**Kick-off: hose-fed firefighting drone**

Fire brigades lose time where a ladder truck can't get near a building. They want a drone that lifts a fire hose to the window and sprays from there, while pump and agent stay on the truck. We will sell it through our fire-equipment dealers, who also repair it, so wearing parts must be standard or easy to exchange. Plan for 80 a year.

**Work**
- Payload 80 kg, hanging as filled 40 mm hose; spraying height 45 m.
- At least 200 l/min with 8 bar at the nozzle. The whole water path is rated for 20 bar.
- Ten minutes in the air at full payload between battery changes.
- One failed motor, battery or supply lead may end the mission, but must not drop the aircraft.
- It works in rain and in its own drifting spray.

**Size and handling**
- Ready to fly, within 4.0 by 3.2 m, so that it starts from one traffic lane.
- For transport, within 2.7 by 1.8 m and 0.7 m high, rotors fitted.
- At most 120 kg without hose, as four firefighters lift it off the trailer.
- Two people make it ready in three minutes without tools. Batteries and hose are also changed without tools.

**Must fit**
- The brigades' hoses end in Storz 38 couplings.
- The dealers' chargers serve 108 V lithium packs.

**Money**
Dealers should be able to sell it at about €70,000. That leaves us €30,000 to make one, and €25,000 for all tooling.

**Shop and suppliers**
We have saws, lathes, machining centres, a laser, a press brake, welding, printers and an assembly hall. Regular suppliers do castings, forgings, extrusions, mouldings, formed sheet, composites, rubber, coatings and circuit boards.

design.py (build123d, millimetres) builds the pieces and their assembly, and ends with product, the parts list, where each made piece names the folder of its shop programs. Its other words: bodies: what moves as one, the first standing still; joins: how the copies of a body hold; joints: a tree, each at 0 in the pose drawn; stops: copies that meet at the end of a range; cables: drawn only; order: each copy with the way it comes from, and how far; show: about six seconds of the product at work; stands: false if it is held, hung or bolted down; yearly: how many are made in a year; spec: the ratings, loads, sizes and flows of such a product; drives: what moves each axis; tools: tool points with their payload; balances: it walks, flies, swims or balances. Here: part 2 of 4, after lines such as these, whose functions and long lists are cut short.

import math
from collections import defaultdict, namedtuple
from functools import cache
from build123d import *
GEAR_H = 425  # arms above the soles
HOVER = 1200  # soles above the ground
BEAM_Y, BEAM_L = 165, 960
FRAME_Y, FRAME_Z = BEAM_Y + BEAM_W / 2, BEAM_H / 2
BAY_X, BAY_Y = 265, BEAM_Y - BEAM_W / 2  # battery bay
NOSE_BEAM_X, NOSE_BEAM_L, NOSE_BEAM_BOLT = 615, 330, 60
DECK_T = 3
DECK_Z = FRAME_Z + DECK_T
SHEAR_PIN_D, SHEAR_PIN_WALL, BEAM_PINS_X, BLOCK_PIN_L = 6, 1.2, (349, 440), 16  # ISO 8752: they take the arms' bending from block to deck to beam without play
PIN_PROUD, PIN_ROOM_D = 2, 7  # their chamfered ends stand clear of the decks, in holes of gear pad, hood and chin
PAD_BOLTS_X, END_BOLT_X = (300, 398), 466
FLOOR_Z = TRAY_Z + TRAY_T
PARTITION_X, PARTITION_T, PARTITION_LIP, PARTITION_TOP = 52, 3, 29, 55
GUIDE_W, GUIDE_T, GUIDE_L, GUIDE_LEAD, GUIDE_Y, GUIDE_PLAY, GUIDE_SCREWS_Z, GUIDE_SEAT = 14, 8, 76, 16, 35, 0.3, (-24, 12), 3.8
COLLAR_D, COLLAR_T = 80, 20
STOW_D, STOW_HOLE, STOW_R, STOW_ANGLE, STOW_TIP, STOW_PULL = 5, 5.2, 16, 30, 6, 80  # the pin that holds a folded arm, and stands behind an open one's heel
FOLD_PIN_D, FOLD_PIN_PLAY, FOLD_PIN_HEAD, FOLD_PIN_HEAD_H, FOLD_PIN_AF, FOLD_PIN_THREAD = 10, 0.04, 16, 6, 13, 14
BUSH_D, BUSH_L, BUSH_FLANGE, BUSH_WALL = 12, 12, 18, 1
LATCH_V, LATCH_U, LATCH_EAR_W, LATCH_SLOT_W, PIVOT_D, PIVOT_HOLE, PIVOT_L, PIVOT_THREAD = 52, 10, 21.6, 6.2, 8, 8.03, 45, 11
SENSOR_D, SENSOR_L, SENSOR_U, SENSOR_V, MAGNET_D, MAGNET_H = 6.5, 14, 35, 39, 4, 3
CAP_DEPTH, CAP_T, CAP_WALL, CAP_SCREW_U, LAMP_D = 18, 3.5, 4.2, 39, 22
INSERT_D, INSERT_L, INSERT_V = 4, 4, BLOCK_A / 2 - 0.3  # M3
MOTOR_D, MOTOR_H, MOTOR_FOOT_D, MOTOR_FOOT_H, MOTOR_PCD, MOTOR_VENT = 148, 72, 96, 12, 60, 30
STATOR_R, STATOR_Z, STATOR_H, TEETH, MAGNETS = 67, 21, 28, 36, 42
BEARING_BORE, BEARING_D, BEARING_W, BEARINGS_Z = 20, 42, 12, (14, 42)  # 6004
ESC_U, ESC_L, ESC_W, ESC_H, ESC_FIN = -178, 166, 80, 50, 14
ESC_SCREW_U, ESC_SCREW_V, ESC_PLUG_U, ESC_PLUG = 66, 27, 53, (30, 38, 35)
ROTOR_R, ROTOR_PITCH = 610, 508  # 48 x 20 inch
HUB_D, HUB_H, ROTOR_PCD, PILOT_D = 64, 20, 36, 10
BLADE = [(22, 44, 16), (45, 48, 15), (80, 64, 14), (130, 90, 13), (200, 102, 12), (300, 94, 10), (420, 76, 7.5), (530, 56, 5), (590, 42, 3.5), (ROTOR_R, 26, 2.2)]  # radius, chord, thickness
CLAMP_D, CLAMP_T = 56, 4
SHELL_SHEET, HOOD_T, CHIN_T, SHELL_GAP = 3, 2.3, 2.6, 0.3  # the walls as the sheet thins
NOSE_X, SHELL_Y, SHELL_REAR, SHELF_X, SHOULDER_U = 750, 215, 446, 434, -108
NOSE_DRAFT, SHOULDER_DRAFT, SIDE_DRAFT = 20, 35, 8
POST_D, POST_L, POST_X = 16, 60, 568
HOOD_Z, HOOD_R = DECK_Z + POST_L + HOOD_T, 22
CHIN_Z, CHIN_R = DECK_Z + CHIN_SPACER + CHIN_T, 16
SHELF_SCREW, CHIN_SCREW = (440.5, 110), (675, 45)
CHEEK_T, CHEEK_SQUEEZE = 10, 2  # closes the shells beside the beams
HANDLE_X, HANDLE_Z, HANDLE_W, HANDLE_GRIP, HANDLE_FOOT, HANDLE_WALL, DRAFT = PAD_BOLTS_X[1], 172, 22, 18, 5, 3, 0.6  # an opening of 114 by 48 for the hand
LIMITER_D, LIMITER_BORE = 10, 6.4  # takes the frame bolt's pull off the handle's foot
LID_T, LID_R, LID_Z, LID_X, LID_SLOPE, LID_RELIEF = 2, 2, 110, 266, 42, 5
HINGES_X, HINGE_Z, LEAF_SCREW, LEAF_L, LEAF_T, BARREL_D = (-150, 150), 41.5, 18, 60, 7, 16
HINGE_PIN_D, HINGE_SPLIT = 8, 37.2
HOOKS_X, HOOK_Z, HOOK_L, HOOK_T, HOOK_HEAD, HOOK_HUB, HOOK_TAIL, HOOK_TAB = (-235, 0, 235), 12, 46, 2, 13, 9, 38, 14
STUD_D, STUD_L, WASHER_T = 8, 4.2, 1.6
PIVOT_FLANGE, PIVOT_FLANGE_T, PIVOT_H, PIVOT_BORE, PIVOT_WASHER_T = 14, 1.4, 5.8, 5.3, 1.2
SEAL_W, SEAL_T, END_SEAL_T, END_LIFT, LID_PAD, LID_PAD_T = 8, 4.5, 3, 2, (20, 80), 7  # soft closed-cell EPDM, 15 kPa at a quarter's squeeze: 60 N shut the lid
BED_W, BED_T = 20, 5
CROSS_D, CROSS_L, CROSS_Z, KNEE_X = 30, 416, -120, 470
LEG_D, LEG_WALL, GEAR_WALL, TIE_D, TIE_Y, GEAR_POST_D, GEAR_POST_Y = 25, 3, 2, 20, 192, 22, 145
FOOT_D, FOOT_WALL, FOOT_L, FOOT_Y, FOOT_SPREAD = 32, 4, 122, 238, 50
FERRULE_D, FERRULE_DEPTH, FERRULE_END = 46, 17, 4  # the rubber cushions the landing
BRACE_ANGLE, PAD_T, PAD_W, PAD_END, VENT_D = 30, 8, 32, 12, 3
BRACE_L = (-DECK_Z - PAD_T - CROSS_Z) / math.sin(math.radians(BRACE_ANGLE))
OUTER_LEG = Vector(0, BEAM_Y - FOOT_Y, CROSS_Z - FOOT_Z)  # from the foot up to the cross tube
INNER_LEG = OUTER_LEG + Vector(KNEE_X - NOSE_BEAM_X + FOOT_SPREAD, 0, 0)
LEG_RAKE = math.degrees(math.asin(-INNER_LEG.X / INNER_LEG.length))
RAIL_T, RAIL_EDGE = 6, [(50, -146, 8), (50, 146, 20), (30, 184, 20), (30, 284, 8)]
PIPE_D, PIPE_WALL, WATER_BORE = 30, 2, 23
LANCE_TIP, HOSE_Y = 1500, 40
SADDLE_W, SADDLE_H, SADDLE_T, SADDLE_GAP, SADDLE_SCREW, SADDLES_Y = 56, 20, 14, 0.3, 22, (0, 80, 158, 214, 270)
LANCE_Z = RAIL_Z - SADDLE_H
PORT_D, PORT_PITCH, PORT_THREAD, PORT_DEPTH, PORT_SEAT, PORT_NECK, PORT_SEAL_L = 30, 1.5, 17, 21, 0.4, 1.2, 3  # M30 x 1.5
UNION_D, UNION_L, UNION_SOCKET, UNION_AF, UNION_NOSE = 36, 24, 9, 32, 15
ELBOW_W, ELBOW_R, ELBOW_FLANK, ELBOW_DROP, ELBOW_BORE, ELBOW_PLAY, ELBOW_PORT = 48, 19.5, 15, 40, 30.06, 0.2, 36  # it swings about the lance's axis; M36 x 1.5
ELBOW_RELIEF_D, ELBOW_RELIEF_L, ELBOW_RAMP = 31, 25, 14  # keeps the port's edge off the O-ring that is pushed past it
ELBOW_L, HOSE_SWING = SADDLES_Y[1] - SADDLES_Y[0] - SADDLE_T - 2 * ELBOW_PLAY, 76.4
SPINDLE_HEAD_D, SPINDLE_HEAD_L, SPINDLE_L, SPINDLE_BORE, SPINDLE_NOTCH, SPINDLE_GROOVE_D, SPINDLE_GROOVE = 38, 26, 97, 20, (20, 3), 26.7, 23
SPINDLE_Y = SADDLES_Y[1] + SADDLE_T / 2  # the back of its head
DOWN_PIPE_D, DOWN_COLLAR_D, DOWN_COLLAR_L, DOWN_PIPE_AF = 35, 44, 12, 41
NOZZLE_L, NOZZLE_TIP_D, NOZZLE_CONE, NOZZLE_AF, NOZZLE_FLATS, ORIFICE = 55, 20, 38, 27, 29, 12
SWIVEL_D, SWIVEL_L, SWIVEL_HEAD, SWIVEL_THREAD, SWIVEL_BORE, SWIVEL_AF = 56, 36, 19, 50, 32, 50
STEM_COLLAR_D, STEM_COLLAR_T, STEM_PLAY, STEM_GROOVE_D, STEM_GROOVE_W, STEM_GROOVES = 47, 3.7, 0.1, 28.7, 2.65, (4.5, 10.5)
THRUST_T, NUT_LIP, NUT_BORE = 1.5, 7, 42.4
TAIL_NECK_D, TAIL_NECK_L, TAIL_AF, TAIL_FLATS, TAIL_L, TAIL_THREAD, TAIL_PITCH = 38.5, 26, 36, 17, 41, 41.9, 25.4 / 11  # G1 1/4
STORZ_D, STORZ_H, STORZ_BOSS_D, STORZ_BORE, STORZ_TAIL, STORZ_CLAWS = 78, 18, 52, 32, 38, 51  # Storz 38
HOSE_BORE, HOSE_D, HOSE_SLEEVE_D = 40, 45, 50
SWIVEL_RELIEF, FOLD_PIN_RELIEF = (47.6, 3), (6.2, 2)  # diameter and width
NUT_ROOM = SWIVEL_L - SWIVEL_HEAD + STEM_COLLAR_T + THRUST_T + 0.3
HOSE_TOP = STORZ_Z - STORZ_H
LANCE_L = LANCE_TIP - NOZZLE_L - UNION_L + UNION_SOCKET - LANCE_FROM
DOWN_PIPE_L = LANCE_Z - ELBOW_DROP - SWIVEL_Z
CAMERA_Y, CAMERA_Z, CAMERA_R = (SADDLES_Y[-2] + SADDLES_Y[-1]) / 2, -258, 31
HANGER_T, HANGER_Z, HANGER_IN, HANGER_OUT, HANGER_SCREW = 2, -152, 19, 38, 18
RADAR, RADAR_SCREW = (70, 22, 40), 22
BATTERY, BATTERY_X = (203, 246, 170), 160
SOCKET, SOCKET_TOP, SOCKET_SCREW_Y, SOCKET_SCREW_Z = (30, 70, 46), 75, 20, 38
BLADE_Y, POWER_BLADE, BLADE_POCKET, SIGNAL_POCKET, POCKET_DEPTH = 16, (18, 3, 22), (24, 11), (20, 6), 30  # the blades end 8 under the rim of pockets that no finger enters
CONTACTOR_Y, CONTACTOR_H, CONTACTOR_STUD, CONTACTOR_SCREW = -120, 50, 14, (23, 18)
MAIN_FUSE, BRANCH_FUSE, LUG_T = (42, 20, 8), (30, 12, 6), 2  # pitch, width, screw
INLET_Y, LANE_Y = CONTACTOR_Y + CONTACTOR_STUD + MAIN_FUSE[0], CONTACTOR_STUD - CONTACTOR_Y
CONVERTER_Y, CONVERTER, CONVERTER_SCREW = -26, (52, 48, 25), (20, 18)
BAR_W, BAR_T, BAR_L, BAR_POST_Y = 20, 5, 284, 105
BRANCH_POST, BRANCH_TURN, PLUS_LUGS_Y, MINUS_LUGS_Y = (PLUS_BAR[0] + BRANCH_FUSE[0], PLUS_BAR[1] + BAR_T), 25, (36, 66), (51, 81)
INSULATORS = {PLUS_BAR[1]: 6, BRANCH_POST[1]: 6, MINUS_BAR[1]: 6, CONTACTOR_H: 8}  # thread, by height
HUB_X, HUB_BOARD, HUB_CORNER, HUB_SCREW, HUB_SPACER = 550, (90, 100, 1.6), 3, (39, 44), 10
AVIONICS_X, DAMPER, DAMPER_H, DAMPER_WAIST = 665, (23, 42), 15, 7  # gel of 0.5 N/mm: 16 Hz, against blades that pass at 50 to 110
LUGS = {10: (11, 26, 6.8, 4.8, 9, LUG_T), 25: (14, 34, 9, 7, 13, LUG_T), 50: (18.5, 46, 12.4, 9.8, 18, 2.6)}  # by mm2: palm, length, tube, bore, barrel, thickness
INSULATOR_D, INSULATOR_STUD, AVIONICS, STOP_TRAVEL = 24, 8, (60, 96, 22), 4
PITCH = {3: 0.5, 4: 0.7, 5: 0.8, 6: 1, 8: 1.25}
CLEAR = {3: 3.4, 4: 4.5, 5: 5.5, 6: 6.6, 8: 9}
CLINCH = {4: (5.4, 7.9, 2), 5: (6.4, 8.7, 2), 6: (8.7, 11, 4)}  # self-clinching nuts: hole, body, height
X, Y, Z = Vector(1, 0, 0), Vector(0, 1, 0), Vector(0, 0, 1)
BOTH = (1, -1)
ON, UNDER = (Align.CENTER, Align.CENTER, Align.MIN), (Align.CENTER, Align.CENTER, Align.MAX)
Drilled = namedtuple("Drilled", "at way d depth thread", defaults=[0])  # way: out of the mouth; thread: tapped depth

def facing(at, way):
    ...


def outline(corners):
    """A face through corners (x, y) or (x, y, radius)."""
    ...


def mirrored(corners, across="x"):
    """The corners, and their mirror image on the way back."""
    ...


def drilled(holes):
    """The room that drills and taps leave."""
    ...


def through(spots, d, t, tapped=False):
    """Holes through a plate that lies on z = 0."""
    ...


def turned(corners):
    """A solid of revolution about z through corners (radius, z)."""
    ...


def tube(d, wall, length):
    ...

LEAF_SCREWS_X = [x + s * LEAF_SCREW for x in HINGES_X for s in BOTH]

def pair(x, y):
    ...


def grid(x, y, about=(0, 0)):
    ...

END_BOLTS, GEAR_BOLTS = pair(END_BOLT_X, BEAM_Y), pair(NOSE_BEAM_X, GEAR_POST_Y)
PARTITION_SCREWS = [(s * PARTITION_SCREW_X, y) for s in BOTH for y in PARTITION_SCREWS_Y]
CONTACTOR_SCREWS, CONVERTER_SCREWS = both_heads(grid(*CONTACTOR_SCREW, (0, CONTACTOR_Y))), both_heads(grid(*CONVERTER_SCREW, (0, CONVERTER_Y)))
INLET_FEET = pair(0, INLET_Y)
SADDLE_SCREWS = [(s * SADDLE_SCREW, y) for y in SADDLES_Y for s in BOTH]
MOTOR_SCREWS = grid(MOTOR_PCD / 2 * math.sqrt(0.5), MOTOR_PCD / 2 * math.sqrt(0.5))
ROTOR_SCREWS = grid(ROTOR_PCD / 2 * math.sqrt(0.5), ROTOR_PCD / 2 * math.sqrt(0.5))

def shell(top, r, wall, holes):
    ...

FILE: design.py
def shell_holes(spots, d, z):
    return [Drilled((x, y, z), Z, d, SHELL_SHEET + 1) for x, y in spots]


def shelf_holes(wall):
    return shell_holes(pair(*SHELF_SCREW), CLEAR[4], DECK_Z + wall) + shell_holes(pair(BEAM_PINS_X[1], BEAM_Y), PIN_ROOM_D, DECK_Z + wall)


HOOD_HOLES = shelf_holes(HOOD_T) + shell_holes(pair(POST_X, BEAM_Y), CLEAR[6], HOOD_Z)
CHIN_HOLES = shelf_holes(CHIN_T) + shell_holes(pair(*CHIN_SCREW), CLEAR[4], CHIN_Z) + shell_holes(GEAR_BOLTS, GEAR_POST_D + 3, CHIN_Z)


def make_hood():
    return shell(HOOD_Z, HOOD_R, HOOD_T, HOOD_HOLES)


def make_chin():
    return shell(CHIN_Z, CHIN_R, CHIN_T, CHIN_HOLES)


def make_cheek_seal():
    """x runs outward from the beam, y is upright."""
    wide, high = SHELL_Y - FRAME_Y - HOOD_T + CHEEK_SQUEEZE, DECK_Z + CHEEK_SQUEEZE / 2
    with BuildPart() as cheek:
        with BuildSketch():
            add(outline([(0, high), (wide - high * math.tan(math.radians(SIDE_DRAFT)), high, 7), (wide, 0), (wide - high * math.tan(math.radians(SIDE_DRAFT)), -high, 7), (0, -high)]))
        extrude(amount=CHEEK_T)
    return cheek.part


POST_HOLES = [Drilled((0, 0, POST_L), Z, 6, 18, 15), Drilled((0, 0, 0), -Z, 6, 18, 15)]


def make_hood_post():
    with BuildPart() as post:
        Cylinder(POST_D / 2, POST_L, align=ON)
        chamfer(post.edges().filter_by(GeomType.CIRCLE), 0.5)
        add(drilled(POST_HOLES), mode=Mode.SUBTRACT)
    return post.part


HANDLE_SPAN, HANDLE_STEP = POST_X - HANDLE_X, HOOD_Z - DECK_Z
HANDLE_HOLES = [Drilled((x, 0, z + HANDLE_FOOT), Z, d, HANDLE_FOOT) for x, z, d in ((0, 0, LIMITER_D + 0.2), (HANDLE_SPAN, HANDLE_STEP, CLEAR[6]))]


def handle_moulding():
    """An arch of I section, with one foot on the deck and one on the hood."""
    span, step, top, foot, leg = HANDLE_SPAN, HANDLE_STEP, HANDLE_Z - DECK_Z, HANDLE_FOOT, 10
    under = [(leg + HANDLE_GRIP, 0), (leg + HANDLE_GRIP, top - HANDLE_GRIP, 10), (span - leg - HANDLE_GRIP, top - HANDLE_GRIP, 10), (span - leg - HANDLE_GRIP, step)]
    over = [(span - leg, top, 10 + HANDLE_GRIP), (leg, top, 10 + HANDLE_GRIP)]
    with BuildSketch(Plane.XZ.offset(HANDLE_W / 2)) as pockets:
        add(outline([*under, (span - leg, step), *over, (leg, 0)]))
        offset(amount=-HANDLE_WALL, kind=Kind.INTERSECTION)
        with Locations(*[(x, top) for x in (45, 85, 125)], *[Location((leg, z), 90) for z in (30, 60, 90)], Location((span - leg, 90), 90)):  # ribs
            Rectangle(2.5, 2.5 * HANDLE_GRIP, mode=Mode.SUBTRACT)
    with BuildPart() as handle:
        with BuildSketch(Plane.XZ):
            add(outline([(-leg, 0), *under, (span + leg, step), (span + leg, step + foot, 2), (span - leg, step + foot, 3), *over, (leg, foot, 3), (-leg, foot, 2)]))
        extrude(amount=HANDLE_W / 2, taper=DRAFT)
        extrude(pockets.sketch, (HANDLE_WALL - HANDLE_W) / 2, taper=1, mode=Mode.SUBTRACT)
        mirror(about=Plane.XZ)
    return handle.part


def make_handle():
    with BuildPart() as handle:
        add(handle_moulding())
        add(drilled([hole._replace(at=Vector(hole.at) + Z, depth=hole.depth + 2) for hole in HANDLE_HOLES]), mode=Mode.SUBTRACT)
    return handle.part


def make_limiter():
    """The handle swings aside about it when the hood is to come off."""
    return tube(LIMITER_D, (LIMITER_D - LIMITER_BORE) / 2, HANDLE_FOOT)


# Battery lid

LID_H = LID_Z - DECK_Z
LID_RUN = (LID_H - END_LIFT) / math.tan(math.radians(LID_SLOPE))
LID_HOLES = [Drilled((x, -FRAME_Y, HOOK_Z + HOOK_L - DECK_Z), -Y, 6.2, LID_T) for x in HOOKS_X]
LID_HOLES += [Drilled((x, FRAME_Y, HINGE_Z + LEAF_SCREW - DECK_Z), Y, CLEAR[6], LID_T) for x in LEAF_SCREWS_X]
LID_BEND = LID_R + LID_T
LID_SIDE = [(BAY_X - 1, 0), (BAY_X - 1, END_LIFT), (LID_X + LID_RUN - 1, END_LIFT), (LID_X - 1 + LID_RELIEF / math.tan(math.radians(LID_SLOPE)), LID_H - LID_RELIEF), (LID_X - LID_RELIEF, LID_H - LID_RELIEF)]
LID_END_Y, LID_NOTCH_Y, LID_NOTCH_X = FRAME_Y - LID_T - 0.8, FRAME_Y - LID_BEND - 0.5, LID_X - LID_RELIEF + 2


def make_lid():
    """Its four corner seams are closed with sealant after coating."""
    t, slope = LID_T, math.radians(LID_SLOPE)
    end = (LID_X + LID_RUN - t / math.sin(slope), END_LIFT)
    sloping = [(LID_X, LID_H, LID_BEND), (end[0] + t * math.sin(slope), END_LIFT + t * math.cos(slope)), end, (LID_X - t * math.tan(slope / 2), LID_H - t, LID_R)]
    with BuildPart() as lid:
        with BuildSketch(Plane.YZ):  # top and sides
            add(outline(mirrored([(FRAME_Y, LID_H, LID_BEND), (FRAME_Y, 0), (FRAME_Y - t, 0), (FRAME_Y - t, LID_H - t, LID_R)], "y")))
        extrude(amount=LID_X + LID_RUN, both=True)
        with BuildSketch(Plane.XZ):
            add(outline(mirrored(LID_SIDE + [(LID_X - LID_RELIEF, LID_H)], "y")))
        extrude(amount=FRAME_Y, both=True, mode=Mode.INTERSECT)
        with BuildSketch(Plane.XZ):  # sloping ends
            add(outline(mirrored(sloping, "y")))
        extrude(amount=LID_NOTCH_Y, both=True)
        with BuildSketch(Plane.XZ):  # beyond the bends' reliefs they reach the sides
            add(outline(mirrored(sloping, "y")))
            Rectangle(2 * LID_NOTCH_X, 3 * LID_H, mode=Mode.SUBTRACT)
        extrude(amount=LID_END_Y, both=True, dir=Y)
        add(drilled(LID_HOLES), mode=Mode.SUBTRACT)
    return lid.part


def hook_plate(tail):
    with BuildSketch(mode=Mode.PRIVATE) as plate:
        Rectangle(2 * HOOK_HUB, HOOK_L, align=(Align.CENTER, Align.MIN))
        with Locations((0, HOOK_L)):
            Circle(HOOK_HEAD)
        fillet([v for v in plate.vertices() if 0 < v.Y < HOOK_L - 1], 10)
        SlotArc(CenterArc((0, 0), HOOK_L, 90, -30), STUD_D + 0.2, mode=Mode.SUBTRACT)
        add(outline([(2, HOOK_L), (HOOK_HEAD + 2, HOOK_L), (HOOK_HEAD + 2, HOOK_L + STUD_D / 2 + 3), (2, HOOK_L + STUD_D / 2)]), mode=Mode.SUBTRACT)  # ramp that draws the lid down
        fillet([v for v in plate.vertices() if v.X > HOOK_HUB - 1 and abs(v.Y - HOOK_L) < STUD_D], 0.8)
        Rectangle(2 * HOOK_HUB, tail, align=(Align.CENTER, Align.MAX))
        Circle(STUD_D / 2 + 0.1, mode=Mode.SUBTRACT)
    return plate.sketch


def make_hook_pivot():
    """Its screw clamps it to the beam, and leaves the hook to turn against a wave washer."""
    bore, r, top = PIVOT_BORE / 2, STUD_D / 2, PIVOT_H
    return turned([(bore, 0), (PIVOT_FLANGE / 2, 0), (PIVOT_FLANGE / 2, PIVOT_FLANGE_T), (r, PIVOT_FLANGE_T), (r, top - 0.3), (r - 0.3, top), (bore, top)])


def make_lid_hook():
    t = HOOK_T
    with BuildPart() as hook:
        extrude(hook_plate(HOOK_TAIL - 2 * t), t)
        with BuildSketch(Plane.YZ):  # thumb tab
            add(outline([(2 * t - HOOK_TAIL, 0), (-HOOK_TAIL, 0, 2 * t), (-HOOK_TAIL, HOOK_TAB), (t - HOOK_TAIL, HOOK_TAB), (t - HOOK_TAIL, t, t), (2 * t - HOOK_TAIL, t)]))
        extrude(amount=HOOK_HUB, both=True)
    return hook.part


FOAM = {"seal": (2 * BAY_X - 2, SEAL_W, 1, SEAL_T), "lid": (*LID_PAD, 4, LID_PAD_T)}


def make_foam(kind):
    with BuildPart() as foam:
        with BuildSketch():
            RectangleRounded(*FOAM[kind][:3])
        extrude(amount=FOAM[kind][3])
    return foam.part


def make_end_seal():
    """Lies on the deck, under the lid's end and the ends of its sides."""
    end = round(LID_X + LID_RUN + 2)
    with BuildPart() as seal:
        with BuildSketch():
            add(outline(mirrored([(end, FRAME_Y), (BAY_X, FRAME_Y), (BAY_X, FRAME_Y - SEAL_W), (end - SEAL_W, FRAME_Y - SEAL_W)])))
        extrude(amount=END_SEAL_T)
    return seal.part


def make_battery_bed():
    """Solid rubber: the pack's weight rests on it, and the contacts stay 3 short of bottoming."""
    length, width = BATTERY[0] - 13, BATTERY[1] - 10
    with BuildPart() as bed:
        with BuildSketch():
            RectangleRounded(length, width, 10)
            RectangleRounded(length - 2 * BED_W, width - 2 * BED_W, 10, mode=Mode.SUBTRACT)
        extrude(amount=BED_T)
    return bed.part


# Landing gear; the tubes lie along x, and the cross tubes pass their coped ends


def coped(d, wall, length, ends, lean=0):
    """lean: how far the cross tube is off square."""
    with BuildPart() as piece:
        with Locations(facing((0, 0, 0), X)):
            add(tube(d, wall, length))
        with Locations(*[Location((x, 0, 0), (0, lean, 0)) for x in ends]):
            Cylinder(CROSS_D / 2, 3 * d, mode=Mode.SUBTRACT)
        with Locations((length / 2, 0, 0)):
            Cylinder(VENT_D / 2, d, align=ON, mode=Mode.SUBTRACT)  # weld vent
    return piece.part


def leg_lean(leg):
    return math.degrees(math.asin(-leg.Y / leg.length))


def make_outer_leg():
    return coped(LEG_D, LEG_WALL, OUTER_LEG.length, [0], leg_lean(OUTER_LEG))


def make_inner_leg():
    return coped(LEG_D, LEG_WALL, INNER_LEG.length, [0], leg_lean(INNER_LEG))


def make_gear_tie():
    return coped(TIE_D, GEAR_WALL, NOSE_BEAM_X - KNEE_X, [0, NOSE_BEAM_X - KNEE_X])


def make_gear_brace():
    with BuildPart() as brace:
        add(coped(LEG_D, GEAR_WALL, BRACE_L + LEG_D, [0]))
        split(bisect_by=Plane((BRACE_L, 0, 0), z_dir=X.rotate(Axis.Z, 90 - BRACE_ANGLE)), keep=Keep.BOTTOM)
    return brace.part


def make_cross_tube():
    return tube(CROSS_D, GEAR_WALL, CROSS_L)


GEAR_POST_L = -DECK_Z - CROSS_Z
GEAR_POST_HOLE = Drilled((0, 0, GEAR_POST_L), Z, 8, 21, 17)


def make_gear_post():
    with BuildPart() as post:
        Cylinder(GEAR_POST_D / 2, GEAR_POST_L, align=ON)
        chamfer(post.edges().group_by(Axis.Z)[-1], 1)
        Cylinder(CROSS_D / 2, CROSS_D, rotation=(90, 0, 0), mode=Mode.SUBTRACT)
        add(drilled([GEAR_POST_HOLE]), mode=Mode.SUBTRACT)
    return post.part


PAD_SPAN = PAD_BOLTS_X[1] - PAD_BOLTS_X[0]
PAD_HOLES = through([(s * PAD_SPAN / 2, 0) for s in BOTH], 6, PAD_T, True) + [Drilled((BEAM_PINS_X[0] - sum(PAD_BOLTS_X) / 2, 0, PAD_T), Z, PIN_ROOM_D, PIN_PROUD + 1)]


def make_gear_pad():
    with BuildPart() as pad:
        with BuildSketch():
            RectangleRounded(PAD_SPAN + 2 * PAD_END, PAD_W, 10)
        extrude(amount=PAD_T)
        add(drilled(PAD_HOLES), mode=Mode.SUBTRACT)
    return pad.part


def make_foot():
    with BuildPart() as foot:
        with Locations(facing((-FOOT_L / 2, 0, 0), X)):
            add(tube(FOOT_D, FOOT_WALL, FOOT_L))
        with Locations((FOOT_SPREAD / 2, 0, 0), Location((-FOOT_SPREAD / 2, 0, 0), (0, -LEG_RAKE, 0))):
            Cylinder(LEG_D / 2 + 0.1, FOOT_D, align=ON, mode=Mode.SUBTRACT)
    return foot.part


# Lance and hose swivel

RAIL_HOLES = through(PARTITION_SCREWS + CONTACTOR_SCREWS + SADDLE_SCREWS, 5, RAIL_T, True) + through(CONVERTER_SCREWS, 4, RAIL_T, True) + through(INLET_FEET, 8, RAIL_T, True)
RAIL_HOLES += through([(s * RADAR_SCREW, CAMERA_Y) for s in BOTH], CLEAR[4], RAIL_T)


def make_lance_rail():
    with BuildPart() as rail:
        with BuildSketch():
            add(outline(mirrored(RAIL_EDGE, "y")))
        extrude(amount=RAIL_T)
        add(drilled(RAIL_HOLES), mode=Mode.SUBTRACT)
    return rail.part


SADDLE_HOLES = [Drilled((s * SADDLE_SCREW, SADDLE_H, SADDLE_T / 2), Y, CLEAR[5], SADDLE_H) for s in BOTH]


def make_lance_saddle():
    with BuildPart() as saddle:
        with BuildSketch():
            add(outline(mirrored([(SADDLE_W / 2, SADDLE_GAP), (SADDLE_W / 2, SADDLE_H, 1.5)], "y")))
            Circle(PIPE_D / 2, mode=Mode.SUBTRACT)
        extrude(amount=SADDLE_T)
        add(drilled(SADDLE_HOLES), mode=Mode.SUBTRACT)
    return saddle.part


def port_wall(d=PORT_D, bore=WATER_BORE):
    """(radius, depth) of a threaded port, with the seat of its O-ring."""
    seat, core = d / 2 + PORT_SEAT, (d - PORT_PITCH) / 2
    return [(seat + 0.4, 0), (seat, 0.4), (seat, PORT_SEAL_L), (d / 2, PORT_SEAL_L), (d / 2, PORT_THREAD), (core, PORT_THREAD), (core, PORT_DEPTH), (bore / 2, PORT_DEPTH)]


def nose_wall(d=PORT_D):
    """(radius, height) of the thread that goes into a port, from its tip to the shoulder."""
    r = d / 2
    return [(WATER_BORE / 2, UNION_NOSE), (r - PORT_NECK, UNION_NOSE), (r, UNION_NOSE - PORT_NECK), (r, PORT_SEAL_L), (r - PORT_NECK, PORT_SEAL_L), (r - PORT_NECK, 0)]


def flats(across, d, low, high):
    """The room beside two spanner flats."""
    return [Solid.make_box(d, d, high - low, Plane((-d / 2, y, low))) for y in (across / 2, -across / 2 - d)]


def elbow_outline():
    """Its shoulders land on the rail at the ends of the swing."""
    flank, half = math.radians(ELBOW_FLANK), ELBOW_W / 2
    shoulder = (ELBOW_R - half * math.cos(flank)) / math.sin(flank)
    return outline([(0, ELBOW_R / math.sin(flank), ELBOW_R), *mirrored([(half, shoulder, 3), (half, -ELBOW_DROP, 2)], "y")])


def make_elbow():
    """The water turns at the origin. It hangs on the spindle, so that the down pipe follows the hose, and lies aside on the ground."""
    with BuildPart() as elbow:
        with BuildSketch(Plane.XZ):
            add(elbow_outline())
        extrude(amount=ELBOW_L / 2, both=True)
        with Locations(*[facing((0, 0, 0), Y * s) for s in BOTH]):
            r, end, relief, flat = ELBOW_BORE / 2, ELBOW_L / 2, ELBOW_RELIEF_D / 2, ELBOW_RELIEF_L / 2
            ramp = (relief - r) / math.tan(math.radians(ELBOW_RAMP))
            add(turned([(0, 0), (relief, 0), (relief, flat), (r, flat + ramp), (r, end - 1), (r + 1, end), (0, end)]), mode=Mode.SUBTRACT)
        with Locations((0, 0, -ELBOW_DROP)):
            add(turned([(0, 0), *port_wall(ELBOW_PORT), (WATER_BORE / 2, ELBOW_DROP), (0, ELBOW_DROP)]), mode=Mode.SUBTRACT)
    return elbow.part


SPINDLE_MIDDLE = HOSE_Y - SPINDLE_Y
SPINDLE_GROOVES, SPINDLE_FLOOR = [SPINDLE_MIDDLE + s * SPINDLE_GROOVE for s in BOTH], SPINDLE_MIDDLE - SPINDLE_NOTCH[0] / 2 - 2


def spindle_blank():
    r, head = PIPE_D / 2, SPINDLE_HEAD_D / 2
    with BuildPart() as spindle:
        add(turned([(0, -SPINDLE_L), (r - 1, -SPINDLE_L), (r, 1 - SPINDLE_L), (r, 0), (head, 0), (head, SPINDLE_HEAD_L - 0.5), (head - 0.5, SPINDLE_HEAD_L),
                    *[(radius, SPINDLE_HEAD_L - depth) for radius, depth in port_wall(bore=SPINDLE_BORE)], (SPINDLE_BORE / 2, SPINDLE_FLOOR), (0, SPINDLE_FLOOR)]))
        with Locations(*[(0, 0, z - STEM_GROOVE_W / 2) for z in SPINDLE_GROOVES]):
            add(tube(SPINDLE_HEAD_D, head - SPINDLE_GROOVE_D / 2, STEM_GROOVE_W), mode=Mode.SUBTRACT)
    return spindle.part


def make_spindle():
    """Clamped in two saddles; the back of its head lies on z = 0. The notch lets the water in at every angle of the elbow."""
    wide, floor = SPINDLE_NOTCH
    with BuildPart() as spindle:
        add(spindle_blank())
        with Locations((0, floor, SPINDLE_MIDDLE)):
            Box(SPINDLE_HEAD_D, PIPE_D, wide, align=(Align.CENTER, Align.MIN, Align.CENTER), mode=Mode.SUBTRACT)
    return spindle.part


UNION_FLATS = UNION_L - UNION_SOCKET - 1


def make_pipe_union():
    """Welded on a pipe's end; its shoulder lies on z = 0, its thread points up."""
    r, socket = UNION_D / 2, PIPE_D / 2 + 0.1
    with BuildPart() as union:
        add(turned([*nose_wall(), (r, 0), (r, -UNION_L), (socket + 0.4, -UNION_L), (socket, 0.4 - UNION_L), (socket, UNION_SOCKET - UNION_L), (WATER_BORE / 2, UNION_SOCKET - UNION_L)]))
        add(flats(UNION_AF, UNION_D, -UNION_FLATS, 0), mode=Mode.SUBTRACT)
    return union.part


def make_lance_tube():
    return tube(PIPE_D, PIPE_WALL, LANCE_L)


def down_pipe_blank():
    r, collar, top = DOWN_PIPE_D / 2, DOWN_COLLAR_D / 2, DOWN_PIPE_L
    return turned([*[(radius, top + z) for radius, z in nose_wall(ELBOW_PORT)], (collar, top), (collar, top - DOWN_COLLAR_L + 3), (r, top - DOWN_COLLAR_L - 3), (r, 0),
                   *[(radius, -z) for radius, z in reversed(nose_wall())]])


def make_down_pipe():
    """Turned from one bar, with no weld, as the hose bends it; its lower shoulder lies on z = 0."""
    with BuildPart() as pipe:
        add(down_pipe_blank())
        add(flats(DOWN_PIPE_AF, DOWN_COLLAR_D, DOWN_PIPE_L - DOWN_COLLAR_L - 3, DOWN_PIPE_L), mode=Mode.SUBTRACT)
    return pipe.part


def make_nozzle():
    r = UNION_D / 2
    with BuildPart() as nozzle:
        add(turned([*port_wall(), (ORIFICE / 2, NOZZLE_CONE), (ORIFICE / 2, NOZZLE_L), (NOZZLE_TIP_D / 2, NOZZLE_L), (r, PORT_DEPTH + 3), (r, 0)]))
        add(flats(NOZZLE_AF, UNION_D, NOZZLE_L - NOZZLE_FLATS, NOZZLE_L), mode=Mode.SUBTRACT)
    return nozzle.part


def make_swivel_housing():
    """Its port looks down from z = 0 here; it is fitted port upward."""
    r, thread, bore, (relief, wide) = SWIVEL_D / 2, SWIVEL_THREAD / 2, SWIVEL_BORE / 2, SWIVEL_RELIEF
    with BuildPart() as housing:
        add(turned([*port_wall()[:-1], (bore, PORT_DEPTH), (bore, SWIVEL_L - 1.5), (bore + 0.6, SWIVEL_L), (thread - 1.2, SWIVEL_L), (thread, SWIVEL_L - 1.2), (thread, SWIVEL_HEAD + wide),
                    (relief / 2, SWIVEL_HEAD + wide), (relief / 2, SWIVEL_HEAD), (r, SWIVEL_HEAD), (r, 3), (r - 3, 0)]))
        with Locations(*[(0, s * (SWIVEL_AF + r) / 2, 0) for s in BOTH]):
            Box(SWIVEL_D, r, SWIVEL_HEAD - 6, align=ON, mode=Mode.SUBTRACT)
    return housing.part


NUT_THREAD = SWIVEL_L - SWIVEL_HEAD + 1


def make_swivel_nut():
    r, thread, end = SWIVEL_D / 2, SWIVEL_THREAD / 2, NUT_ROOM + NUT_LIP
    with BuildPart() as nut:
        add(turned([(thread + 0.2, 0), (thread, 0.2), (thread, NUT_THREAD), (thread - 0.8, NUT_THREAD), (thread - 0.8, NUT_ROOM), (NUT_BORE / 2, NUT_ROOM), (NUT_BORE / 2, end), (r - 2, end), (r, end - 2), (r, 0)]))
        with Locations(*[(0, s * (SWIVEL_AF + r) / 2, end) for s in BOTH]):
            Box(SWIVEL_D, r, NUT_LIP - 1, align=UNDER, mode=Mode.SUBTRACT)
    return nut.part


STEM_JOURNAL = SWIVEL_L - PORT_DEPTH - 0.5


def hose_tail_blank():
    r, groove, collar, neck, thread = (SWIVEL_BORE - STEM_PLAY) / 2, STEM_GROOVE_D / 2, STEM_COLLAR_D / 2, TAIL_NECK_D / 2, TAIL_THREAD / 2
    root, top = -STEM_COLLAR_T, -STEM_COLLAR_T - STEM_JOURNAL
    with BuildPart() as stem:
        add(turned([(WATER_BORE / 2, top), (r - 0.5, top), (r, top + 0.5), (r, root), (collar, root), (collar, 0), (neck, 0), (neck, TAIL_NECK_L), (thread, TAIL_NECK_L), (thread, TAIL_L - 1.5),
                    (thread - 1.5, TAIL_L), (STORZ_BORE / 2, TAIL_L), (WATER_BORE / 2, TAIL_NECK_L)]))
        with Locations(*[(0, 0, root - z - STEM_GROOVE_W / 2) for z in STEM_GROOVES]):
            add(tube(SWIVEL_BORE, SWIVEL_BORE / 2 - groove, STEM_GROOVE_W), mode=Mode.SUBTRACT)
    return stem.part


def make_hose_tail():
    """The swivel's stem; the back of its collar lies on z = 0, the thread for the coupling points up."""
    with BuildPart() as stem:
        add(hose_tail_blank())
        add(flats(TAIL_AF, TAIL_THREAD, TAIL_NECK_L - TAIL_FLATS, TAIL_NECK_L), mode=Mode.SUBTRACT)
    return stem.part


def make_thrust_washer():
    return tube(STEM_COLLAR_D + 1, (STEM_COLLAR_D + 1 - NUT_BORE) / 2, THRUST_T)


HANGER_H = LANCE_Z - SADDLE_H - HANGER_Z


def make_camera_hanger():
    t = HANGER_T
    with BuildPart() as hanger:
        with BuildSketch(Plane.YZ):
            add(outline(mirrored([(HANGER_IN, 0, 2 * t), (HANGER_IN, HANGER_H - t, t), (HANGER_OUT, HANGER_H - t), (HANGER_OUT, HANGER_H), (HANGER_IN - t, HANGER_H, 2 * t), (HANGER_IN - t, t, t)], "y")))
        extrude(amount=SADDLE_W / 2 + 2, both=True)
        add(drilled(through([(s * HANGER_SCREW, 0) for s in BOTH], CLEAR[4], t)), mode=Mode.SUBTRACT)
        add(drilled([Drilled((x, y, HANGER_H), Z, CLEAR[5], t) for x, y in grid(SADDLE_SCREW, SADDLES_Y[-1] - CAMERA_Y)]), mode=Mode.SUBTRACT)
    return hanger.part

# Bus bars and hub board

BUS_BAR_HOLES = through(pair(0, BAR_POST_Y), CLEAR[6], BAR_T) + through([p for y in (*PLUS_LUGS_Y, *MINUS_LUGS_Y, LANE_Y) for p in pair(0, y)], 6, BAR_T, True)


def make_bus_bar():
    with BuildPart() as bar:
        with BuildSketch():
            RectangleRounded(BAR_W, BAR_L, 4)
        extrude(amount=BAR_T)
        add(drilled(BUS_BAR_HOLES), mode=Mode.SUBTRACT)
    return bar.part


def make_hub_board():
    with BuildPart() as board:
        with BuildSketch():
            RectangleRounded(*HUB_BOARD[:2], HUB_CORNER)
            with Locations(*grid(*HUB_SCREW)):
                Circle(1.6, mode=Mode.SUBTRACT)
        extrude(amount=HUB_BOARD[2])
    return board.part


# Standard parts

CAP_HEAD, BUTTON_HEAD, KEY = {3: 5.5, 4: 7, 5: 8.5, 6: 10, 8: 13}, {4: (7.6, 2.2), 5: (9.5, 2.75)}, {3: 2.5, 4: 3, 5: 4, 6: 5, 8: 6}
NYLOCK = {6: (10, 5.2, 7), 8: (13, 6.8, 9.2)}  # across flats, hexagon, height


def hexagon(af, low, high):
    with BuildPart(mode=Mode.PRIVATE) as prism:
        with BuildSketch(Plane.XY.offset(low)):
            RegularPolygon(af / 2, 6, major_radius=False)
        extrude(amount=high - low)
    return prism.part


def shank(d, length, top=0):
    return [(d / 2, top), (d / 2, 0.1 * d - length), (0.4 * d, -length), (0, -length)]


def make_cap_screw(d, length):
    r = CAP_HEAD[d] / 2
    with BuildPart() as screw:
        add(turned([(0, d), (r - 0.08 * d, d), (r, 0.9 * d), (r, 0), *shank(d, length)]))
        add(hexagon(KEY[d], 0.45 * d, d), mode=Mode.SUBTRACT)
    return screw.part


def make_button_screw(d, length):
    r, h = BUTTON_HEAD[d][0] / 2, BUTTON_HEAD[d][1]
    with BuildPart() as screw:
        add(turned([(0, h), (0.45 * r, h), (0.9 * r, 0.45 * h), (r, 0.15 * h), (r, 0), *shank(d, length)]))
        add(hexagon(KEY[d - 1], 0.4 * h, h), mode=Mode.SUBTRACT)
    return screw.part


def make_sunk_screw(d, length):
    with BuildPart() as screw:
        add(turned([(0, 0), (1.12 * d, 0), *shank(d, length, -0.62 * d)]))
        add(hexagon(KEY[d - 1], -2.2, 0), mode=Mode.SUBTRACT)
    return screw.part


def make_shoulder_screw():
    """DIN 923; its shoulder seats on z = 0."""
    with BuildPart() as screw:
        add(turned([(0, STUD_L + 3.1), (6, STUD_L + 3.1), (6.5, STUD_L + 2.6), (6.5, STUD_L), (STUD_D / 2, STUD_L), (STUD_D / 2, 0), *shank(6, 9)]))
        with Locations((0, 0, STUD_L + 3.1)):
            Box(13, 1.6, 3, mode=Mode.SUBTRACT)
    return screw.part


def make_lock_nut(d):
    af, flats, high = NYLOCK[d]
    with BuildPart() as nut:
        add(hexagon(af, 0, flats))
        add(turned([(0, flats), (0.47 * af, flats), (0.4 * af, high), (0, high)]))
        Cylinder(d / 2, high, align=ON, mode=Mode.SUBTRACT)
    return nut.part


def make_clinch_nut(d):
    hole, body, high = CLINCH[d]
    return turned([(d / 2, high), (body / 2, high), (body / 2, 0), (hole / 2, 0), (hole / 2, -0.9), (d / 2, -0.9)])


def make_insert():
    return turned([(1.5, 0), (INSERT_D / 2, 0), (INSERT_D / 2, -INSERT_L), (1.5, -INSERT_L)])


def make_washer(d, t, across=2):
    return tube(across * d, (across - 1) * d / 2 - 0.2, t)


def make_spring_pin(length):
    r, bore, lead = SHEAR_PIN_D / 2, SHEAR_PIN_D / 2 - SHEAR_PIN_WALL, SHEAR_PIN_WALL / 2
    with BuildPart() as pin:
        add(turned([(bore, 0), (r - lead, 0), (r, -1.3), (r, 1.3 - length), (r - lead, -length), (bore, -length)]))
        Box(0.7, SHEAR_PIN_D, length, align=(Align.CENTER, Align.MAX, Align.MAX), mode=Mode.SUBTRACT)
    return pin.part


def make_lever_pivot():
    """ISO 7379; its shoulder ends on z = 0."""
    with BuildPart() as screw:
        add(turned([(0, PIVOT_L + 5.5), (6, PIVOT_L + 5.5), (6.5, PIVOT_L + 5), (6.5, PIVOT_L), (PIVOT_D / 2, PIVOT_L), (PIVOT_D / 2, 0), *shank(6, PIVOT_THREAD)]))
        add(hexagon(4, PIVOT_L + 2.2, PIVOT_L + 5.5), mode=Mode.SUBTRACT)
    return screw.part


def make_stow_pin():  # the sprung ball at its tip and its lanyard are left out
    r, end = STOW_D / 2, -COLLAR_D - STOW_TIP
    with BuildPart() as pin:
        add(turned([(0, 10), (r, 10, 0.8), (r, 2), (4, 2), (4, 0), (r, 0), (r, end + 0.8), (r - 0.8, end), (0, end)]))
        with Locations(facing((0, 0, 17.5), X)):  # ring
            Torus(10.25, 0.75)
    return pin.part


def make_bush():
    bore, r = FOLD_PIN_D / 2, BUSH_D / 2
    return turned([(bore, BUSH_WALL), (BUSH_FLANGE / 2, BUSH_WALL), (BUSH_FLANGE / 2, 0), (r, 0), (r, BUSH_WALL + 0.6 - BUSH_L), (r - 0.3, BUSH_WALL - BUSH_L), (bore, BUSH_WALL - BUSH_L)])


def make_o_ring(bore, cord=2):
    with BuildPart() as ring:
        Torus((bore + cord) / 2, cord / 2)
    return ring.part


def make_magnet():
    with BuildPart() as magnet:
        Cylinder(MAGNET_D / 2, MAGNET_H, align=ON)
    return magnet.part


def make_catch_body():
    with BuildPart() as body:
        add(turned([(0, 0), *shank(8, 15)]))
        add(hexagon(10, 0, 5))
        Cylinder(2.03, 40, mode=Mode.SUBTRACT)
    return body.part


def make_catch_plunger():
    return turned([(0, -19), (1.7, -19), (2, -18.7), (2, 5.3), (5.6, 5.3), (5.6, 11, 4), (9, 15.5, 2), (8, 20.5, 4), (3, 22.3), (0, 22.3)])


def make_standoff(d, length, stud, af):
    with BuildPart() as standoff:
        Cylinder(0.59 * af, length, align=ON)
        chamfer(standoff.edges().filter_by(GeomType.CIRCLE), 0.08 * af)
        add(hexagon(af, 0, length).rotate(Axis.Z, 30), mode=Mode.INTERSECT)
        neck, relief = d / 2 - 0.65 * PITCH[d], -1.5 * PITCH[d]
        add(turned([(0, 0), (neck, 0), (neck, relief), *shank(d, stud, relief)]))
        add(drilled([Drilled((0, 0, length), Z, d, 2 * d)]), mode=Mode.SUBTRACT)
    return standoff.part


def make_damper_foot():
    return turned([(0, 1.5), (7.2, 1.5), (7.2, 0), *shank(4, 10)])


def make_damper_rubber():
    return turned([(0, 1.5), (7.5, 1.5), (7.5, 2.5), (DAMPER_WAIST / 2, 4.5, 1.5), (DAMPER_WAIST / 2, DAMPER_H - 6.5, 1.5), (7.5, DAMPER_H - 2.5), (7.5, DAMPER_H - 1.5), (3.1, DAMPER_H - 1.5), (3.1, DAMPER_H - 5), (0, DAMPER_H - 5)])


def make_damper_top():
    return turned([(0, DAMPER_H - 5), (3.1, DAMPER_H - 5), (3.1, DAMPER_H - 1.5), (7.2, DAMPER_H - 1.5), (7.2, DAMPER_H), (2, DAMPER_H), (2, DAMPER_H - 4), (0, DAMPER_H - 4)])


def make_gland():
    with BuildPart() as gland:
        add(turned([(0, 21), (4.7, 21), (7.2, 18, 4), (7.2, 6), (6.2, 6), (6.2, 1), (7.5, 1), (7.5, 0), (6, 0), (6, -6.3), (5.3, -7), (0, -7)]))
        add([hexagon(15, 1, 5), hexagon(15, 6, 13)])
        Cylinder(2.5, 44, mode=Mode.SUBTRACT)
    return gland.part


def make_gland_nut():
    with BuildPart() as nut:
        add(hexagon(18, 0, 5))
        Cylinder(6, 5, align=ON, mode=Mode.SUBTRACT)
    return nut.part


def make_hole_plug():
    with BuildPart() as plug:
        add(turned([(0, 1.5), (10, 1.2), (10, 0), (7.95, 0), (7.95, -DECK_T), (8.4, -DECK_T - 0.8), (7.45, -9), (6.85, -9), (6.85, 0), (0, 0)]))
        with Locations((0, 0, -0.8)), PolarLocations(8, 6):
            Box(8, 1.8, 9, align=UNDER, mode=Mode.SUBTRACT)
    return plug.part


def make_tube_plug():
    r, rib = CROSS_D / 2, CROSS_D / 2 - GEAR_WALL + 0.04  # the fins are 28.5 across and bend over in the tube; drawn as they sit
    ribs = [p for z in (-2, -5, -8, -11) for p in ((rib - 1.2, z), (rib, z), (rib, z - 0.9), (rib - 1.2, z - 0.9))]
    return turned([(0, 4), (r, 4, 1.6), (r, 0), (rib - 1.2, 0), *ribs, (rib - 1.2, -13), (rib - 2.8, -13), (rib - 2.8, 0), (0, 0)])


def make_ferrule():
    return turned([(0, FERRULE_END), (FERRULE_D / 2, FERRULE_END, 4), (FERRULE_D / 2, -FERRULE_DEPTH, 2), (FOOT_D / 2 - 0.2, -FERRULE_DEPTH), (FOOT_D / 2 - 0.2, 0), (0, 0)])


def hinge_leaf(side, low, high):
    inner = BARREL_D / 2 + 0.3
    with BuildPart() as leaf:
        with BuildSketch():
            add(outline([(side * inner, -LEAF_L / 2), (side * LEAF_L / 2, -LEAF_L / 2, 3), (side * LEAF_L / 2, LEAF_L / 2, 3), (side * inner, LEAF_L / 2)]))
            with Locations((side * inner / 2, (low + high) / 2)):
                Rectangle(inner, high - low)
        extrude(amount=LEAF_T)
        with Locations(facing((0, low, BARREL_D / 2), Y)):
            Cylinder(BARREL_D / 2, high - low, align=ON)
            Cylinder(HINGE_PIN_D / 2 + 0.02, high - low, align=ON, mode=Mode.SUBTRACT)
        with Locations(*[(side * LEAF_SCREW, s * LEAF_SCREW, LEAF_T) for s in BOTH]):
            CounterSinkHole(3.2, 1.12 * 6, counter_sink_angle=90)
    return leaf.part


def make_fixed_leaf():
    return hinge_leaf(-1, -LEAF_L / 2, HINGE_SPLIT - LEAF_L / 2)


def make_moving_leaf():
    return hinge_leaf(1, HINGE_SPLIT + 0.2 - LEAF_L / 2, LEAF_L / 2)


def make_hinge_pin():
    with BuildPart() as pin:
        with Locations(facing((0, 0, BARREL_D / 2), Y)):
            Cylinder(HINGE_PIN_D / 2, LEAF_L - 1)
    return pin.part


def make_hose():
    return tube(HOSE_D, (HOSE_D - HOSE_BORE) / 2, HOVER + GEAR_H + HOSE_TOP)


STORZ_MATE = Rot(180, 0, 90)


def storz_claws(play):
    inner, outer = STORZ_CLAWS / 2 - play, STORZ_CLAWS / 2 + 5 + play
    with BuildPart(mode=Mode.PRIVATE) as claws:
        add(turned([(inner, 0), (outer, 0), (outer, play - 6), (outer + 3, play - 6), (outer + 3, -10 - play), (inner, -10 - play)]))
        Box(STORZ_D, 18 + 2 * play, 2 * STORZ_H, mode=Mode.INTERSECT)
    return claws.part


def storz_half(back):
    """Its face lies on z = 0; back: corners (radius, z) behind the head. The ramps that lead the other half's claws to their seats are left out."""
    r = STORZ_D / 2 - 2
    with BuildPart() as half:
        add(turned([(STORZ_BORE / 2, 0), (r - 1, 0), (r, 1), (r, STORZ_H, 4), *back]))
        with PolarLocations(r - 1, 8):  # ribs for hand and key
            Box(6, 7, STORZ_H - 4, align=ON)
        add(storz_claws(0))
        with Locations(STORZ_MATE):
            add(storz_claws(0.03), mode=Mode.SUBTRACT)
    return half.part


def make_storz_adapter():
    boss, thread, seat = STORZ_BOSS_D / 2, TAIL_THREAD / 2, 2 * STORZ_H - TAIL_L + TAIL_NECK_L
    return storz_half([(boss, STORZ_H), (boss, 2 * STORZ_H), (thread, 2 * STORZ_H), (thread, seat), (STORZ_BORE / 2, seat)])


def make_storz_coupling():
    r, end = HOSE_BORE / 2, STORZ_H + STORZ_TAIL
    barbs = [p for z in (8, 18, 28) for p in ((r, STORZ_H + z), (r + 0.6, STORZ_H + z), (r, STORZ_H + z + 6))]
    return storz_half([(r, STORZ_H), *barbs, (r, end), (STORZ_BORE / 2 + 2, end), (STORZ_BORE / 2, STORZ_H)])


def make_hose_sleeve():
    return tube(HOSE_SLEEVE_D, (HOSE_SLEEVE_D - HOSE_D) / 2 + 0.2, STORZ_TAIL)


# Motor and rotor

HUB_TOP, YOKE_R, STATOR_BORE_R, BELL_Z, BELL_TOP = BEARINGS_Z[1] + BEARING_W, 54, 49, 16, MOTOR_H - 5
MAGNET_R, AIR_GAP, SHAFT_Z, SHAFT_TOP, GUARD_U, PHASE_Z = STATOR_R + 3.5, 0.5, 9, MOTOR_H - 6, 52, 6.5
FLUX_RING_T = 2.5  # steel behind the magnets
MOTOR_THREADS, BELL_THREADS = [Drilled((x, y, 0), -Z, 6, 11) for x, y in MOTOR_SCREWS], [Drilled((x, y, MOTOR_H), Z, 6, 14) for x, y in ROTOR_SCREWS]


def make_motor_base():
    seat, hub = BEARING_D / 2, BEARING_D / 2 + 4
    with BuildPart() as base:
        add(turned([(seat, 0), (MOTOR_FOOT_D / 2, 0), (MOTOR_FOOT_D / 2, MOTOR_FOOT_H, 3), (hub, MOTOR_FOOT_H), (hub, HUB_TOP), (seat, HUB_TOP), (seat, BEARINGS_Z[1]), (seat - 2.5, BEARINGS_Z[1]),
                    (seat - 2.5, BEARINGS_Z[0] + BEARING_W), (seat, BEARINGS_Z[0] + BEARING_W)]))
        with BuildSketch(Plane.XY.offset(STATOR_Z)):  # spokes and the stator's seat
            Circle(STATOR_BORE_R)
            Circle(STATOR_BORE_R - 2, mode=Mode.SUBTRACT)
            with PolarLocations((hub + STATOR_BORE_R) / 2 - 1, 6):
                Rectangle(STATOR_BORE_R - hub, 3)
        extrude(amount=STATOR_H)
        with Locations((-GUARD_U, 0, 0)):  # guard of the phase leads
            Box(10, 26, MOTOR_FOOT_H, align=(Align.MIN, Align.CENTER, Align.MIN))
        add(drilled(MOTOR_THREADS), mode=Mode.SUBTRACT)
    return base.part


def make_motor_stator():
    with BuildPart() as stator:
        with BuildSketch(Plane.XY.offset(STATOR_Z)):
            Circle(YOKE_R)
            with PolarLocations(STATOR_R - 8, TEETH):
                Rectangle(18, 5)
            Circle(STATOR_R, mode=Mode.INTERSECT)
            Circle(STATOR_BORE_R, mode=Mode.SUBTRACT)
        extrude(amount=STATOR_H)
    return stator.part


def make_motor_winding():
    inner, outer = YOKE_R + 0.5, STATOR_R - 2
    with BuildPart() as winding:
        with BuildSketch(Plane.XY.offset(STATOR_Z)):
            with PolarLocations((inner + outer) / 2, TEETH, 180 / TEETH):
                Rectangle(outer - inner - 1, 4.2)
        extrude(amount=STATOR_H)
        with Locations((0, 0, STATOR_Z - 4), (0, 0, STATOR_Z + STATOR_H)):  # end turns
            add(tube(2 * outer, outer - inner, 4))
    return winding.part


def make_motor_magnets():
    with BuildPart() as magnets:
        with BuildSketch(Plane.XY.offset(STATOR_Z)):
            Circle(MAGNET_R)
            Circle(STATOR_R + AIR_GAP, mode=Mode.SUBTRACT)
            with PolarLocations(STATOR_R + AIR_GAP, MAGNETS):
                Rectangle(4.6, 1.5, mode=Mode.SUBTRACT)
        extrude(amount=STATOR_H)
    return magnets.part


def make_motor_flux_ring():
    """Carries the flux from each magnet to its neighbours."""
    with BuildPart() as ring:
        with BuildSketch(Plane.XY.offset(STATOR_Z)):
            Circle(MAGNET_R + FLUX_RING_T)
            Circle(MAGNET_R, mode=Mode.SUBTRACT)
        extrude(amount=STATOR_H)
    return ring.part


def make_motor_bell():
    r, boss, bore, seat, shoulder = MOTOR_D / 2, CLAMP_D / 2, BEARING_BORE / 2, MAGNET_R + FLUX_RING_T, STATOR_Z + STATOR_H
    with BuildPart() as bell:
        add(turned([(MAGNET_R, shoulder), (seat, shoulder), (seat, BELL_Z), (r, BELL_Z), (r, BELL_TOP - 3, 8), (boss, BELL_TOP), (boss, MOTOR_H), (PILOT_D / 2, MOTOR_H), (PILOT_D / 2, SHAFT_TOP), (bore, SHAFT_TOP), (bore, HUB_TOP),
                    (bore + 3.5, HUB_TOP), (bore + 3.5, HUB_TOP + 2), (boss, HUB_TOP + 2), (boss + 4, BELL_TOP - 5), (MAGNET_R, BELL_TOP - 8, 3)]))
        with BuildSketch(Plane.XY.offset(HUB_TOP)):  # cooling windows
            with PolarLocations(49, 8):
                RectangleRounded(26, 20, 6)
        extrude(amount=MOTOR_H, mode=Mode.SUBTRACT)
        add(drilled(BELL_THREADS), mode=Mode.SUBTRACT)
    return bell.part


def make_motor_shaft():
    r, pilot, groove, top = BEARING_BORE / 2, PILOT_D / 2, BEARINGS_Z[0], MOTOR_H + HUB_H + 2
    return turned([(0, SHAFT_Z), (r - 1, SHAFT_Z), (r, SHAFT_Z + 1), (r, groove - 1.3), (r - 0.5, groove - 1.3), (r - 0.5, groove), (r, groove), (r, SHAFT_TOP), (pilot, SHAFT_TOP), (pilot, MOTOR_H),
                   (pilot - 0.05, MOTOR_H), (pilot - 0.05, top - 1), (pilot - 1, top), (0, top)])


def make_outer_ring():
    return tube(BEARING_D, 7.4, BEARING_W)


def make_inner_ring():
    return tube(BEARING_BORE + 7, 3.5, BEARING_W)


def make_circlip():
    with BuildPart() as circlip:
        with BuildSketch(Plane.XY.offset(BEARINGS_Z[0] - 1.2)):
            Circle(BEARING_BORE / 2 + 2.5)
            Circle(BEARING_BORE / 2 - 0.5, mode=Mode.SUBTRACT)
            Rectangle(3.6, BEARING_D, align=(Align.CENTER, Align.MAX), mode=Mode.SUBTRACT)
        extrude(amount=1.2)
    return circlip.part


def make_bearing_cap():
    r = BEARING_D / 2
    return turned([(0, 1), (r, 1), (r, BEARINGS_Z[0]), (r - 1.5, BEARINGS_Z[0]), (r - 1.5, 2.5), (0, 2.5)])


def airfoil(chord, thickness, hand):
    """Its leading edge points to +x if hand is 1."""
    points = [(-0.55, -0.04), (-0.1, -0.36), (0.3, -0.42), (0.45, -0.05), (0.3, 0.5), (-0.05, 0.54), (-0.55, 0.04)]
    skin = Edge.make_spline([Vector(hand * x * chord, y * thickness) for x, y in points])
    return Face(Wire([skin, Edge.make_line(skin @ 1, skin @ 0)]))


def make_rotor(hand):
    """hand: 1 turns anticlockwise, seen from above."""
    stations = [(r, chord, t, min(math.degrees(math.atan(ROTOR_PITCH / (2 * math.pi * r))), (r - BLADE[0][0]) / 4.5)) for r, chord, t in BLADE]
    with BuildPart() as blade:
        loft([Plane.YZ.offset(r) * Rot(0, 0, hand * twist) * airfoil(chord, t, hand) for r, chord, t, twist in stations])
    with BuildPart() as rotor:
        Cylinder(HUB_D / 2, HUB_H)
        with PolarLocations(0, 2):
            add(blade.part)
        with Locations(*[facing(Z * s * HUB_H / 2, Z * s) for s in BOTH]):  # faced seats
            Cylinder(HUB_D / 2 - 2, 3, align=ON, mode=Mode.SUBTRACT)
        Cylinder(PILOT_D / 2, HUB_H, mode=Mode.SUBTRACT)
        with Locations(*ROTOR_SCREWS):
            Cylinder(CLEAR[6] / 2, HUB_H, mode=Mode.SUBTRACT)
    return rotor.part


# Bought electrics


def case(length, width, height, r=4, z=0):
    with BuildPart(mode=Mode.PRIVATE) as box:
        with BuildSketch(Plane.XY.offset(z)):
            RectangleRounded(length, width, r)
        extrude(amount=height)
    return box.part


ESC_THREADS = [Drilled((x, y, 0), -Z, 4, 8) for x, y in grid(ESC_SCREW_U, ESC_SCREW_V)]


def make_speed_controller():
    with BuildPart() as controller:
        add(case(ESC_L, ESC_W, ESC_H, 8))
        fillet(controller.edges().group_by(Axis.Z)[-1], 5)
        with Locations((0, 0, ESC_H)), GridLocations(0, 8, 1, 8):  # fins
            Box(ESC_L, 5, ESC_FIN, align=UNDER, mode=Mode.SUBTRACT)
        with Locations((ESC_PLUG_U, 0, 0)):  # sealed socket for supply and bus
            add(case(*ESC_PLUG, 3, -ESC_PLUG[2]))
        add(drilled(ESC_THREADS), mode=Mode.SUBTRACT)
    return controller.part


def make_lamp():
    r = LAMP_D / 2
    return turned([(0, -12), (r, -12), (r, 0), (r + 2, 0), (r + 2, 3.5, 2), (5, 6, 10), (0, 6)])


def make_lock_sensor():
    with BuildPart() as sensor:
        Cylinder(SENSOR_D / 2, SENSOR_L, align=UNDER)
    return sensor.part


SOCKET_X, BATTERY_Z = PARTITION_X - SOCKET[0] / 2, FLOOR_Z + BED_T
SOCKET_THREADS = [Drilled((SOCKET[0] / 2, s * SOCKET_SCREW_Y, SOCKET_SCREW_Z - SOCKET_TOP), X, 5, 11) for s in BOTH]
POCKETS = [(-BLADE_Y, BLADE_POCKET), (0, SIGNAL_POCKET), (BLADE_Y, BLADE_POCKET)]


def make_battery_socket():
    """Its rim lies on z = 0."""
    with BuildPart() as socket:
        add(case(*SOCKET, 3, -SOCKET[2]))
        for y, pocket in POCKETS:
            with Locations((0, y, 0)):
                Box(*pocket, POCKET_DEPTH, align=UNDER, mode=Mode.SUBTRACT)
        chamfer(socket.edges().group_by(Axis.Z)[-1], 0.8)
        with Locations(*[(0, s * BLADE_Y, -POCKET_DEPTH) for s in BOTH]):
            Box(*POWER_BLADE, align=ON)
        chamfer(socket.edges().filter_by(Plane.XY).filter_by_position(Axis.Z, POWER_BLADE[2] - POCKET_DEPTH - 0.1, POWER_BLADE[2] - POCKET_DEPTH + 0.1), 1)
        add(drilled(SOCKET_THREADS), mode=Mode.SUBTRACT)
    return socket.part


def make_battery():
    """It slides down the guides; the tongues under its nose hold sprung contacts that float 0.5 each way."""
    length, width, height = BATTERY
    nose, low, tongue = SOCKET_X - BATTERY_X, SOCKET_TOP + 1 - BATTERY_Z, POCKET_DEPTH - 2
    with BuildPart() as battery:
        add(case(length, width, height, 14))
        fillet(battery.edges().filter_by(Plane.XY), 5)
        with Locations((nose + 10, 0, 0)):
            add(case(SOCKET[0] + 20, SOCKET[1] + 10, height - low - 6, 5, low))
        for y, (a, b) in POCKETS:
            with Locations((nose, y, 0)):
                add(case(a - 1.6, b - 1.6, tongue, 1, low - tongue))
        with Locations(*[(nose, s * BLADE_Y, low - tongue) for s in BOTH]):
            Box(POWER_BLADE[0] + 1, POWER_BLADE[1] + 1, POWER_BLADE[2], align=ON, mode=Mode.SUBTRACT)
        with Locations(*grid(BAY_X - BATTERY_X, GUIDE_Y)):  # grooves for the guides
            Box(2 * (GUIDE_T + GUIDE_PLAY), GUIDE_W + 2 * GUIDE_PLAY, FRAME_Z + 3 - BATTERY_Z, align=ON, mode=Mode.SUBTRACT)
        with Locations(*[(s * 30, 0, 0) for s in BOTH]):  # grip
            add(case(36, 110, 30, 10, height - 30), mode=Mode.SUBTRACT)
    return battery.part


def flanged_case(size, screws, hole, flange):
    """A case between two screwed flanges."""
    with BuildPart() as unit:
        add(case(size[0], 2 * screws[1] - 10, size[2]))
        fillet(unit.edges().group_by(Axis.Z)[-1], 2)
        add(case(*size[:2], flange))
        with Locations((0, 0, size[2])), GridLocations(6, 0, 7, 1):  # fins
            Box(3, size[1], 4, align=UNDER, mode=Mode.SUBTRACT)
        add(drilled(through(grid(*screws), hole, flange)), mode=Mode.SUBTRACT)
    return unit.part


def make_converter():
    return flanged_case(CONVERTER, CONVERTER_SCREW, CLEAR[4], 3)


def make_avionics_case():
    return flanged_case(AVIONICS, DAMPER, CLEAR[4], 3)


CONTACTOR_D, CONTACTOR_FOOT, CONTACTOR_STUD_L = 48, 4, 17


def make_contactor():
    with BuildPart() as contactor:
        add(case(2 * CONTACTOR_SCREW[0] + 10, CONTACTOR_D + 2, CONTACTOR_FOOT))
        Cylinder(CONTACTOR_D / 2, CONTACTOR_H - 8, align=ON)
        with Locations(*[(0, s * CONTACTOR_STUD, 0) for s in BOTH]):
            Cylinder(8, CONTACTOR_H, align=ON)
            Cylinder(4, CONTACTOR_H + CONTACTOR_STUD_L, align=ON)
        add(drilled(through(grid(*CONTACTOR_SCREW), CLEAR[5], CONTACTOR_FOOT)), mode=Mode.SUBTRACT)
    return contactor.part


def make_fuse(pitch, width, screw):
    with BuildPart() as fuse:
        add(case(width, pitch + 2 * screw, LUG_T, 3))
        add(case(width + 2, pitch - 2 * screw - 6, 0.6 * width + 2, 1))
        add(drilled(through(pair(0, pitch / 2), CLEAR[screw], LUG_T)), mode=Mode.SUBTRACT)
    return fuse.part


def make_insulator(height):
    r, d = INSULATOR_D / 2, INSULATORS[height]
    with BuildPart() as insulator:
        add(turned([(0, height), (r - 3, height), (r, 0.6 * height), (r, 0.4 * height), (r - 3, 0), *shank(d, INSULATOR_STUD)]))
        add(drilled([Drilled((0, 0, height), Z, d, d + 4)]), mode=Mode.SUBTRACT)
    return insulator.part


def lug_mouth(size):
    palm, length, d = LUGS[size][:3]
    return Vector(length - palm / 2, 0, d / 2)
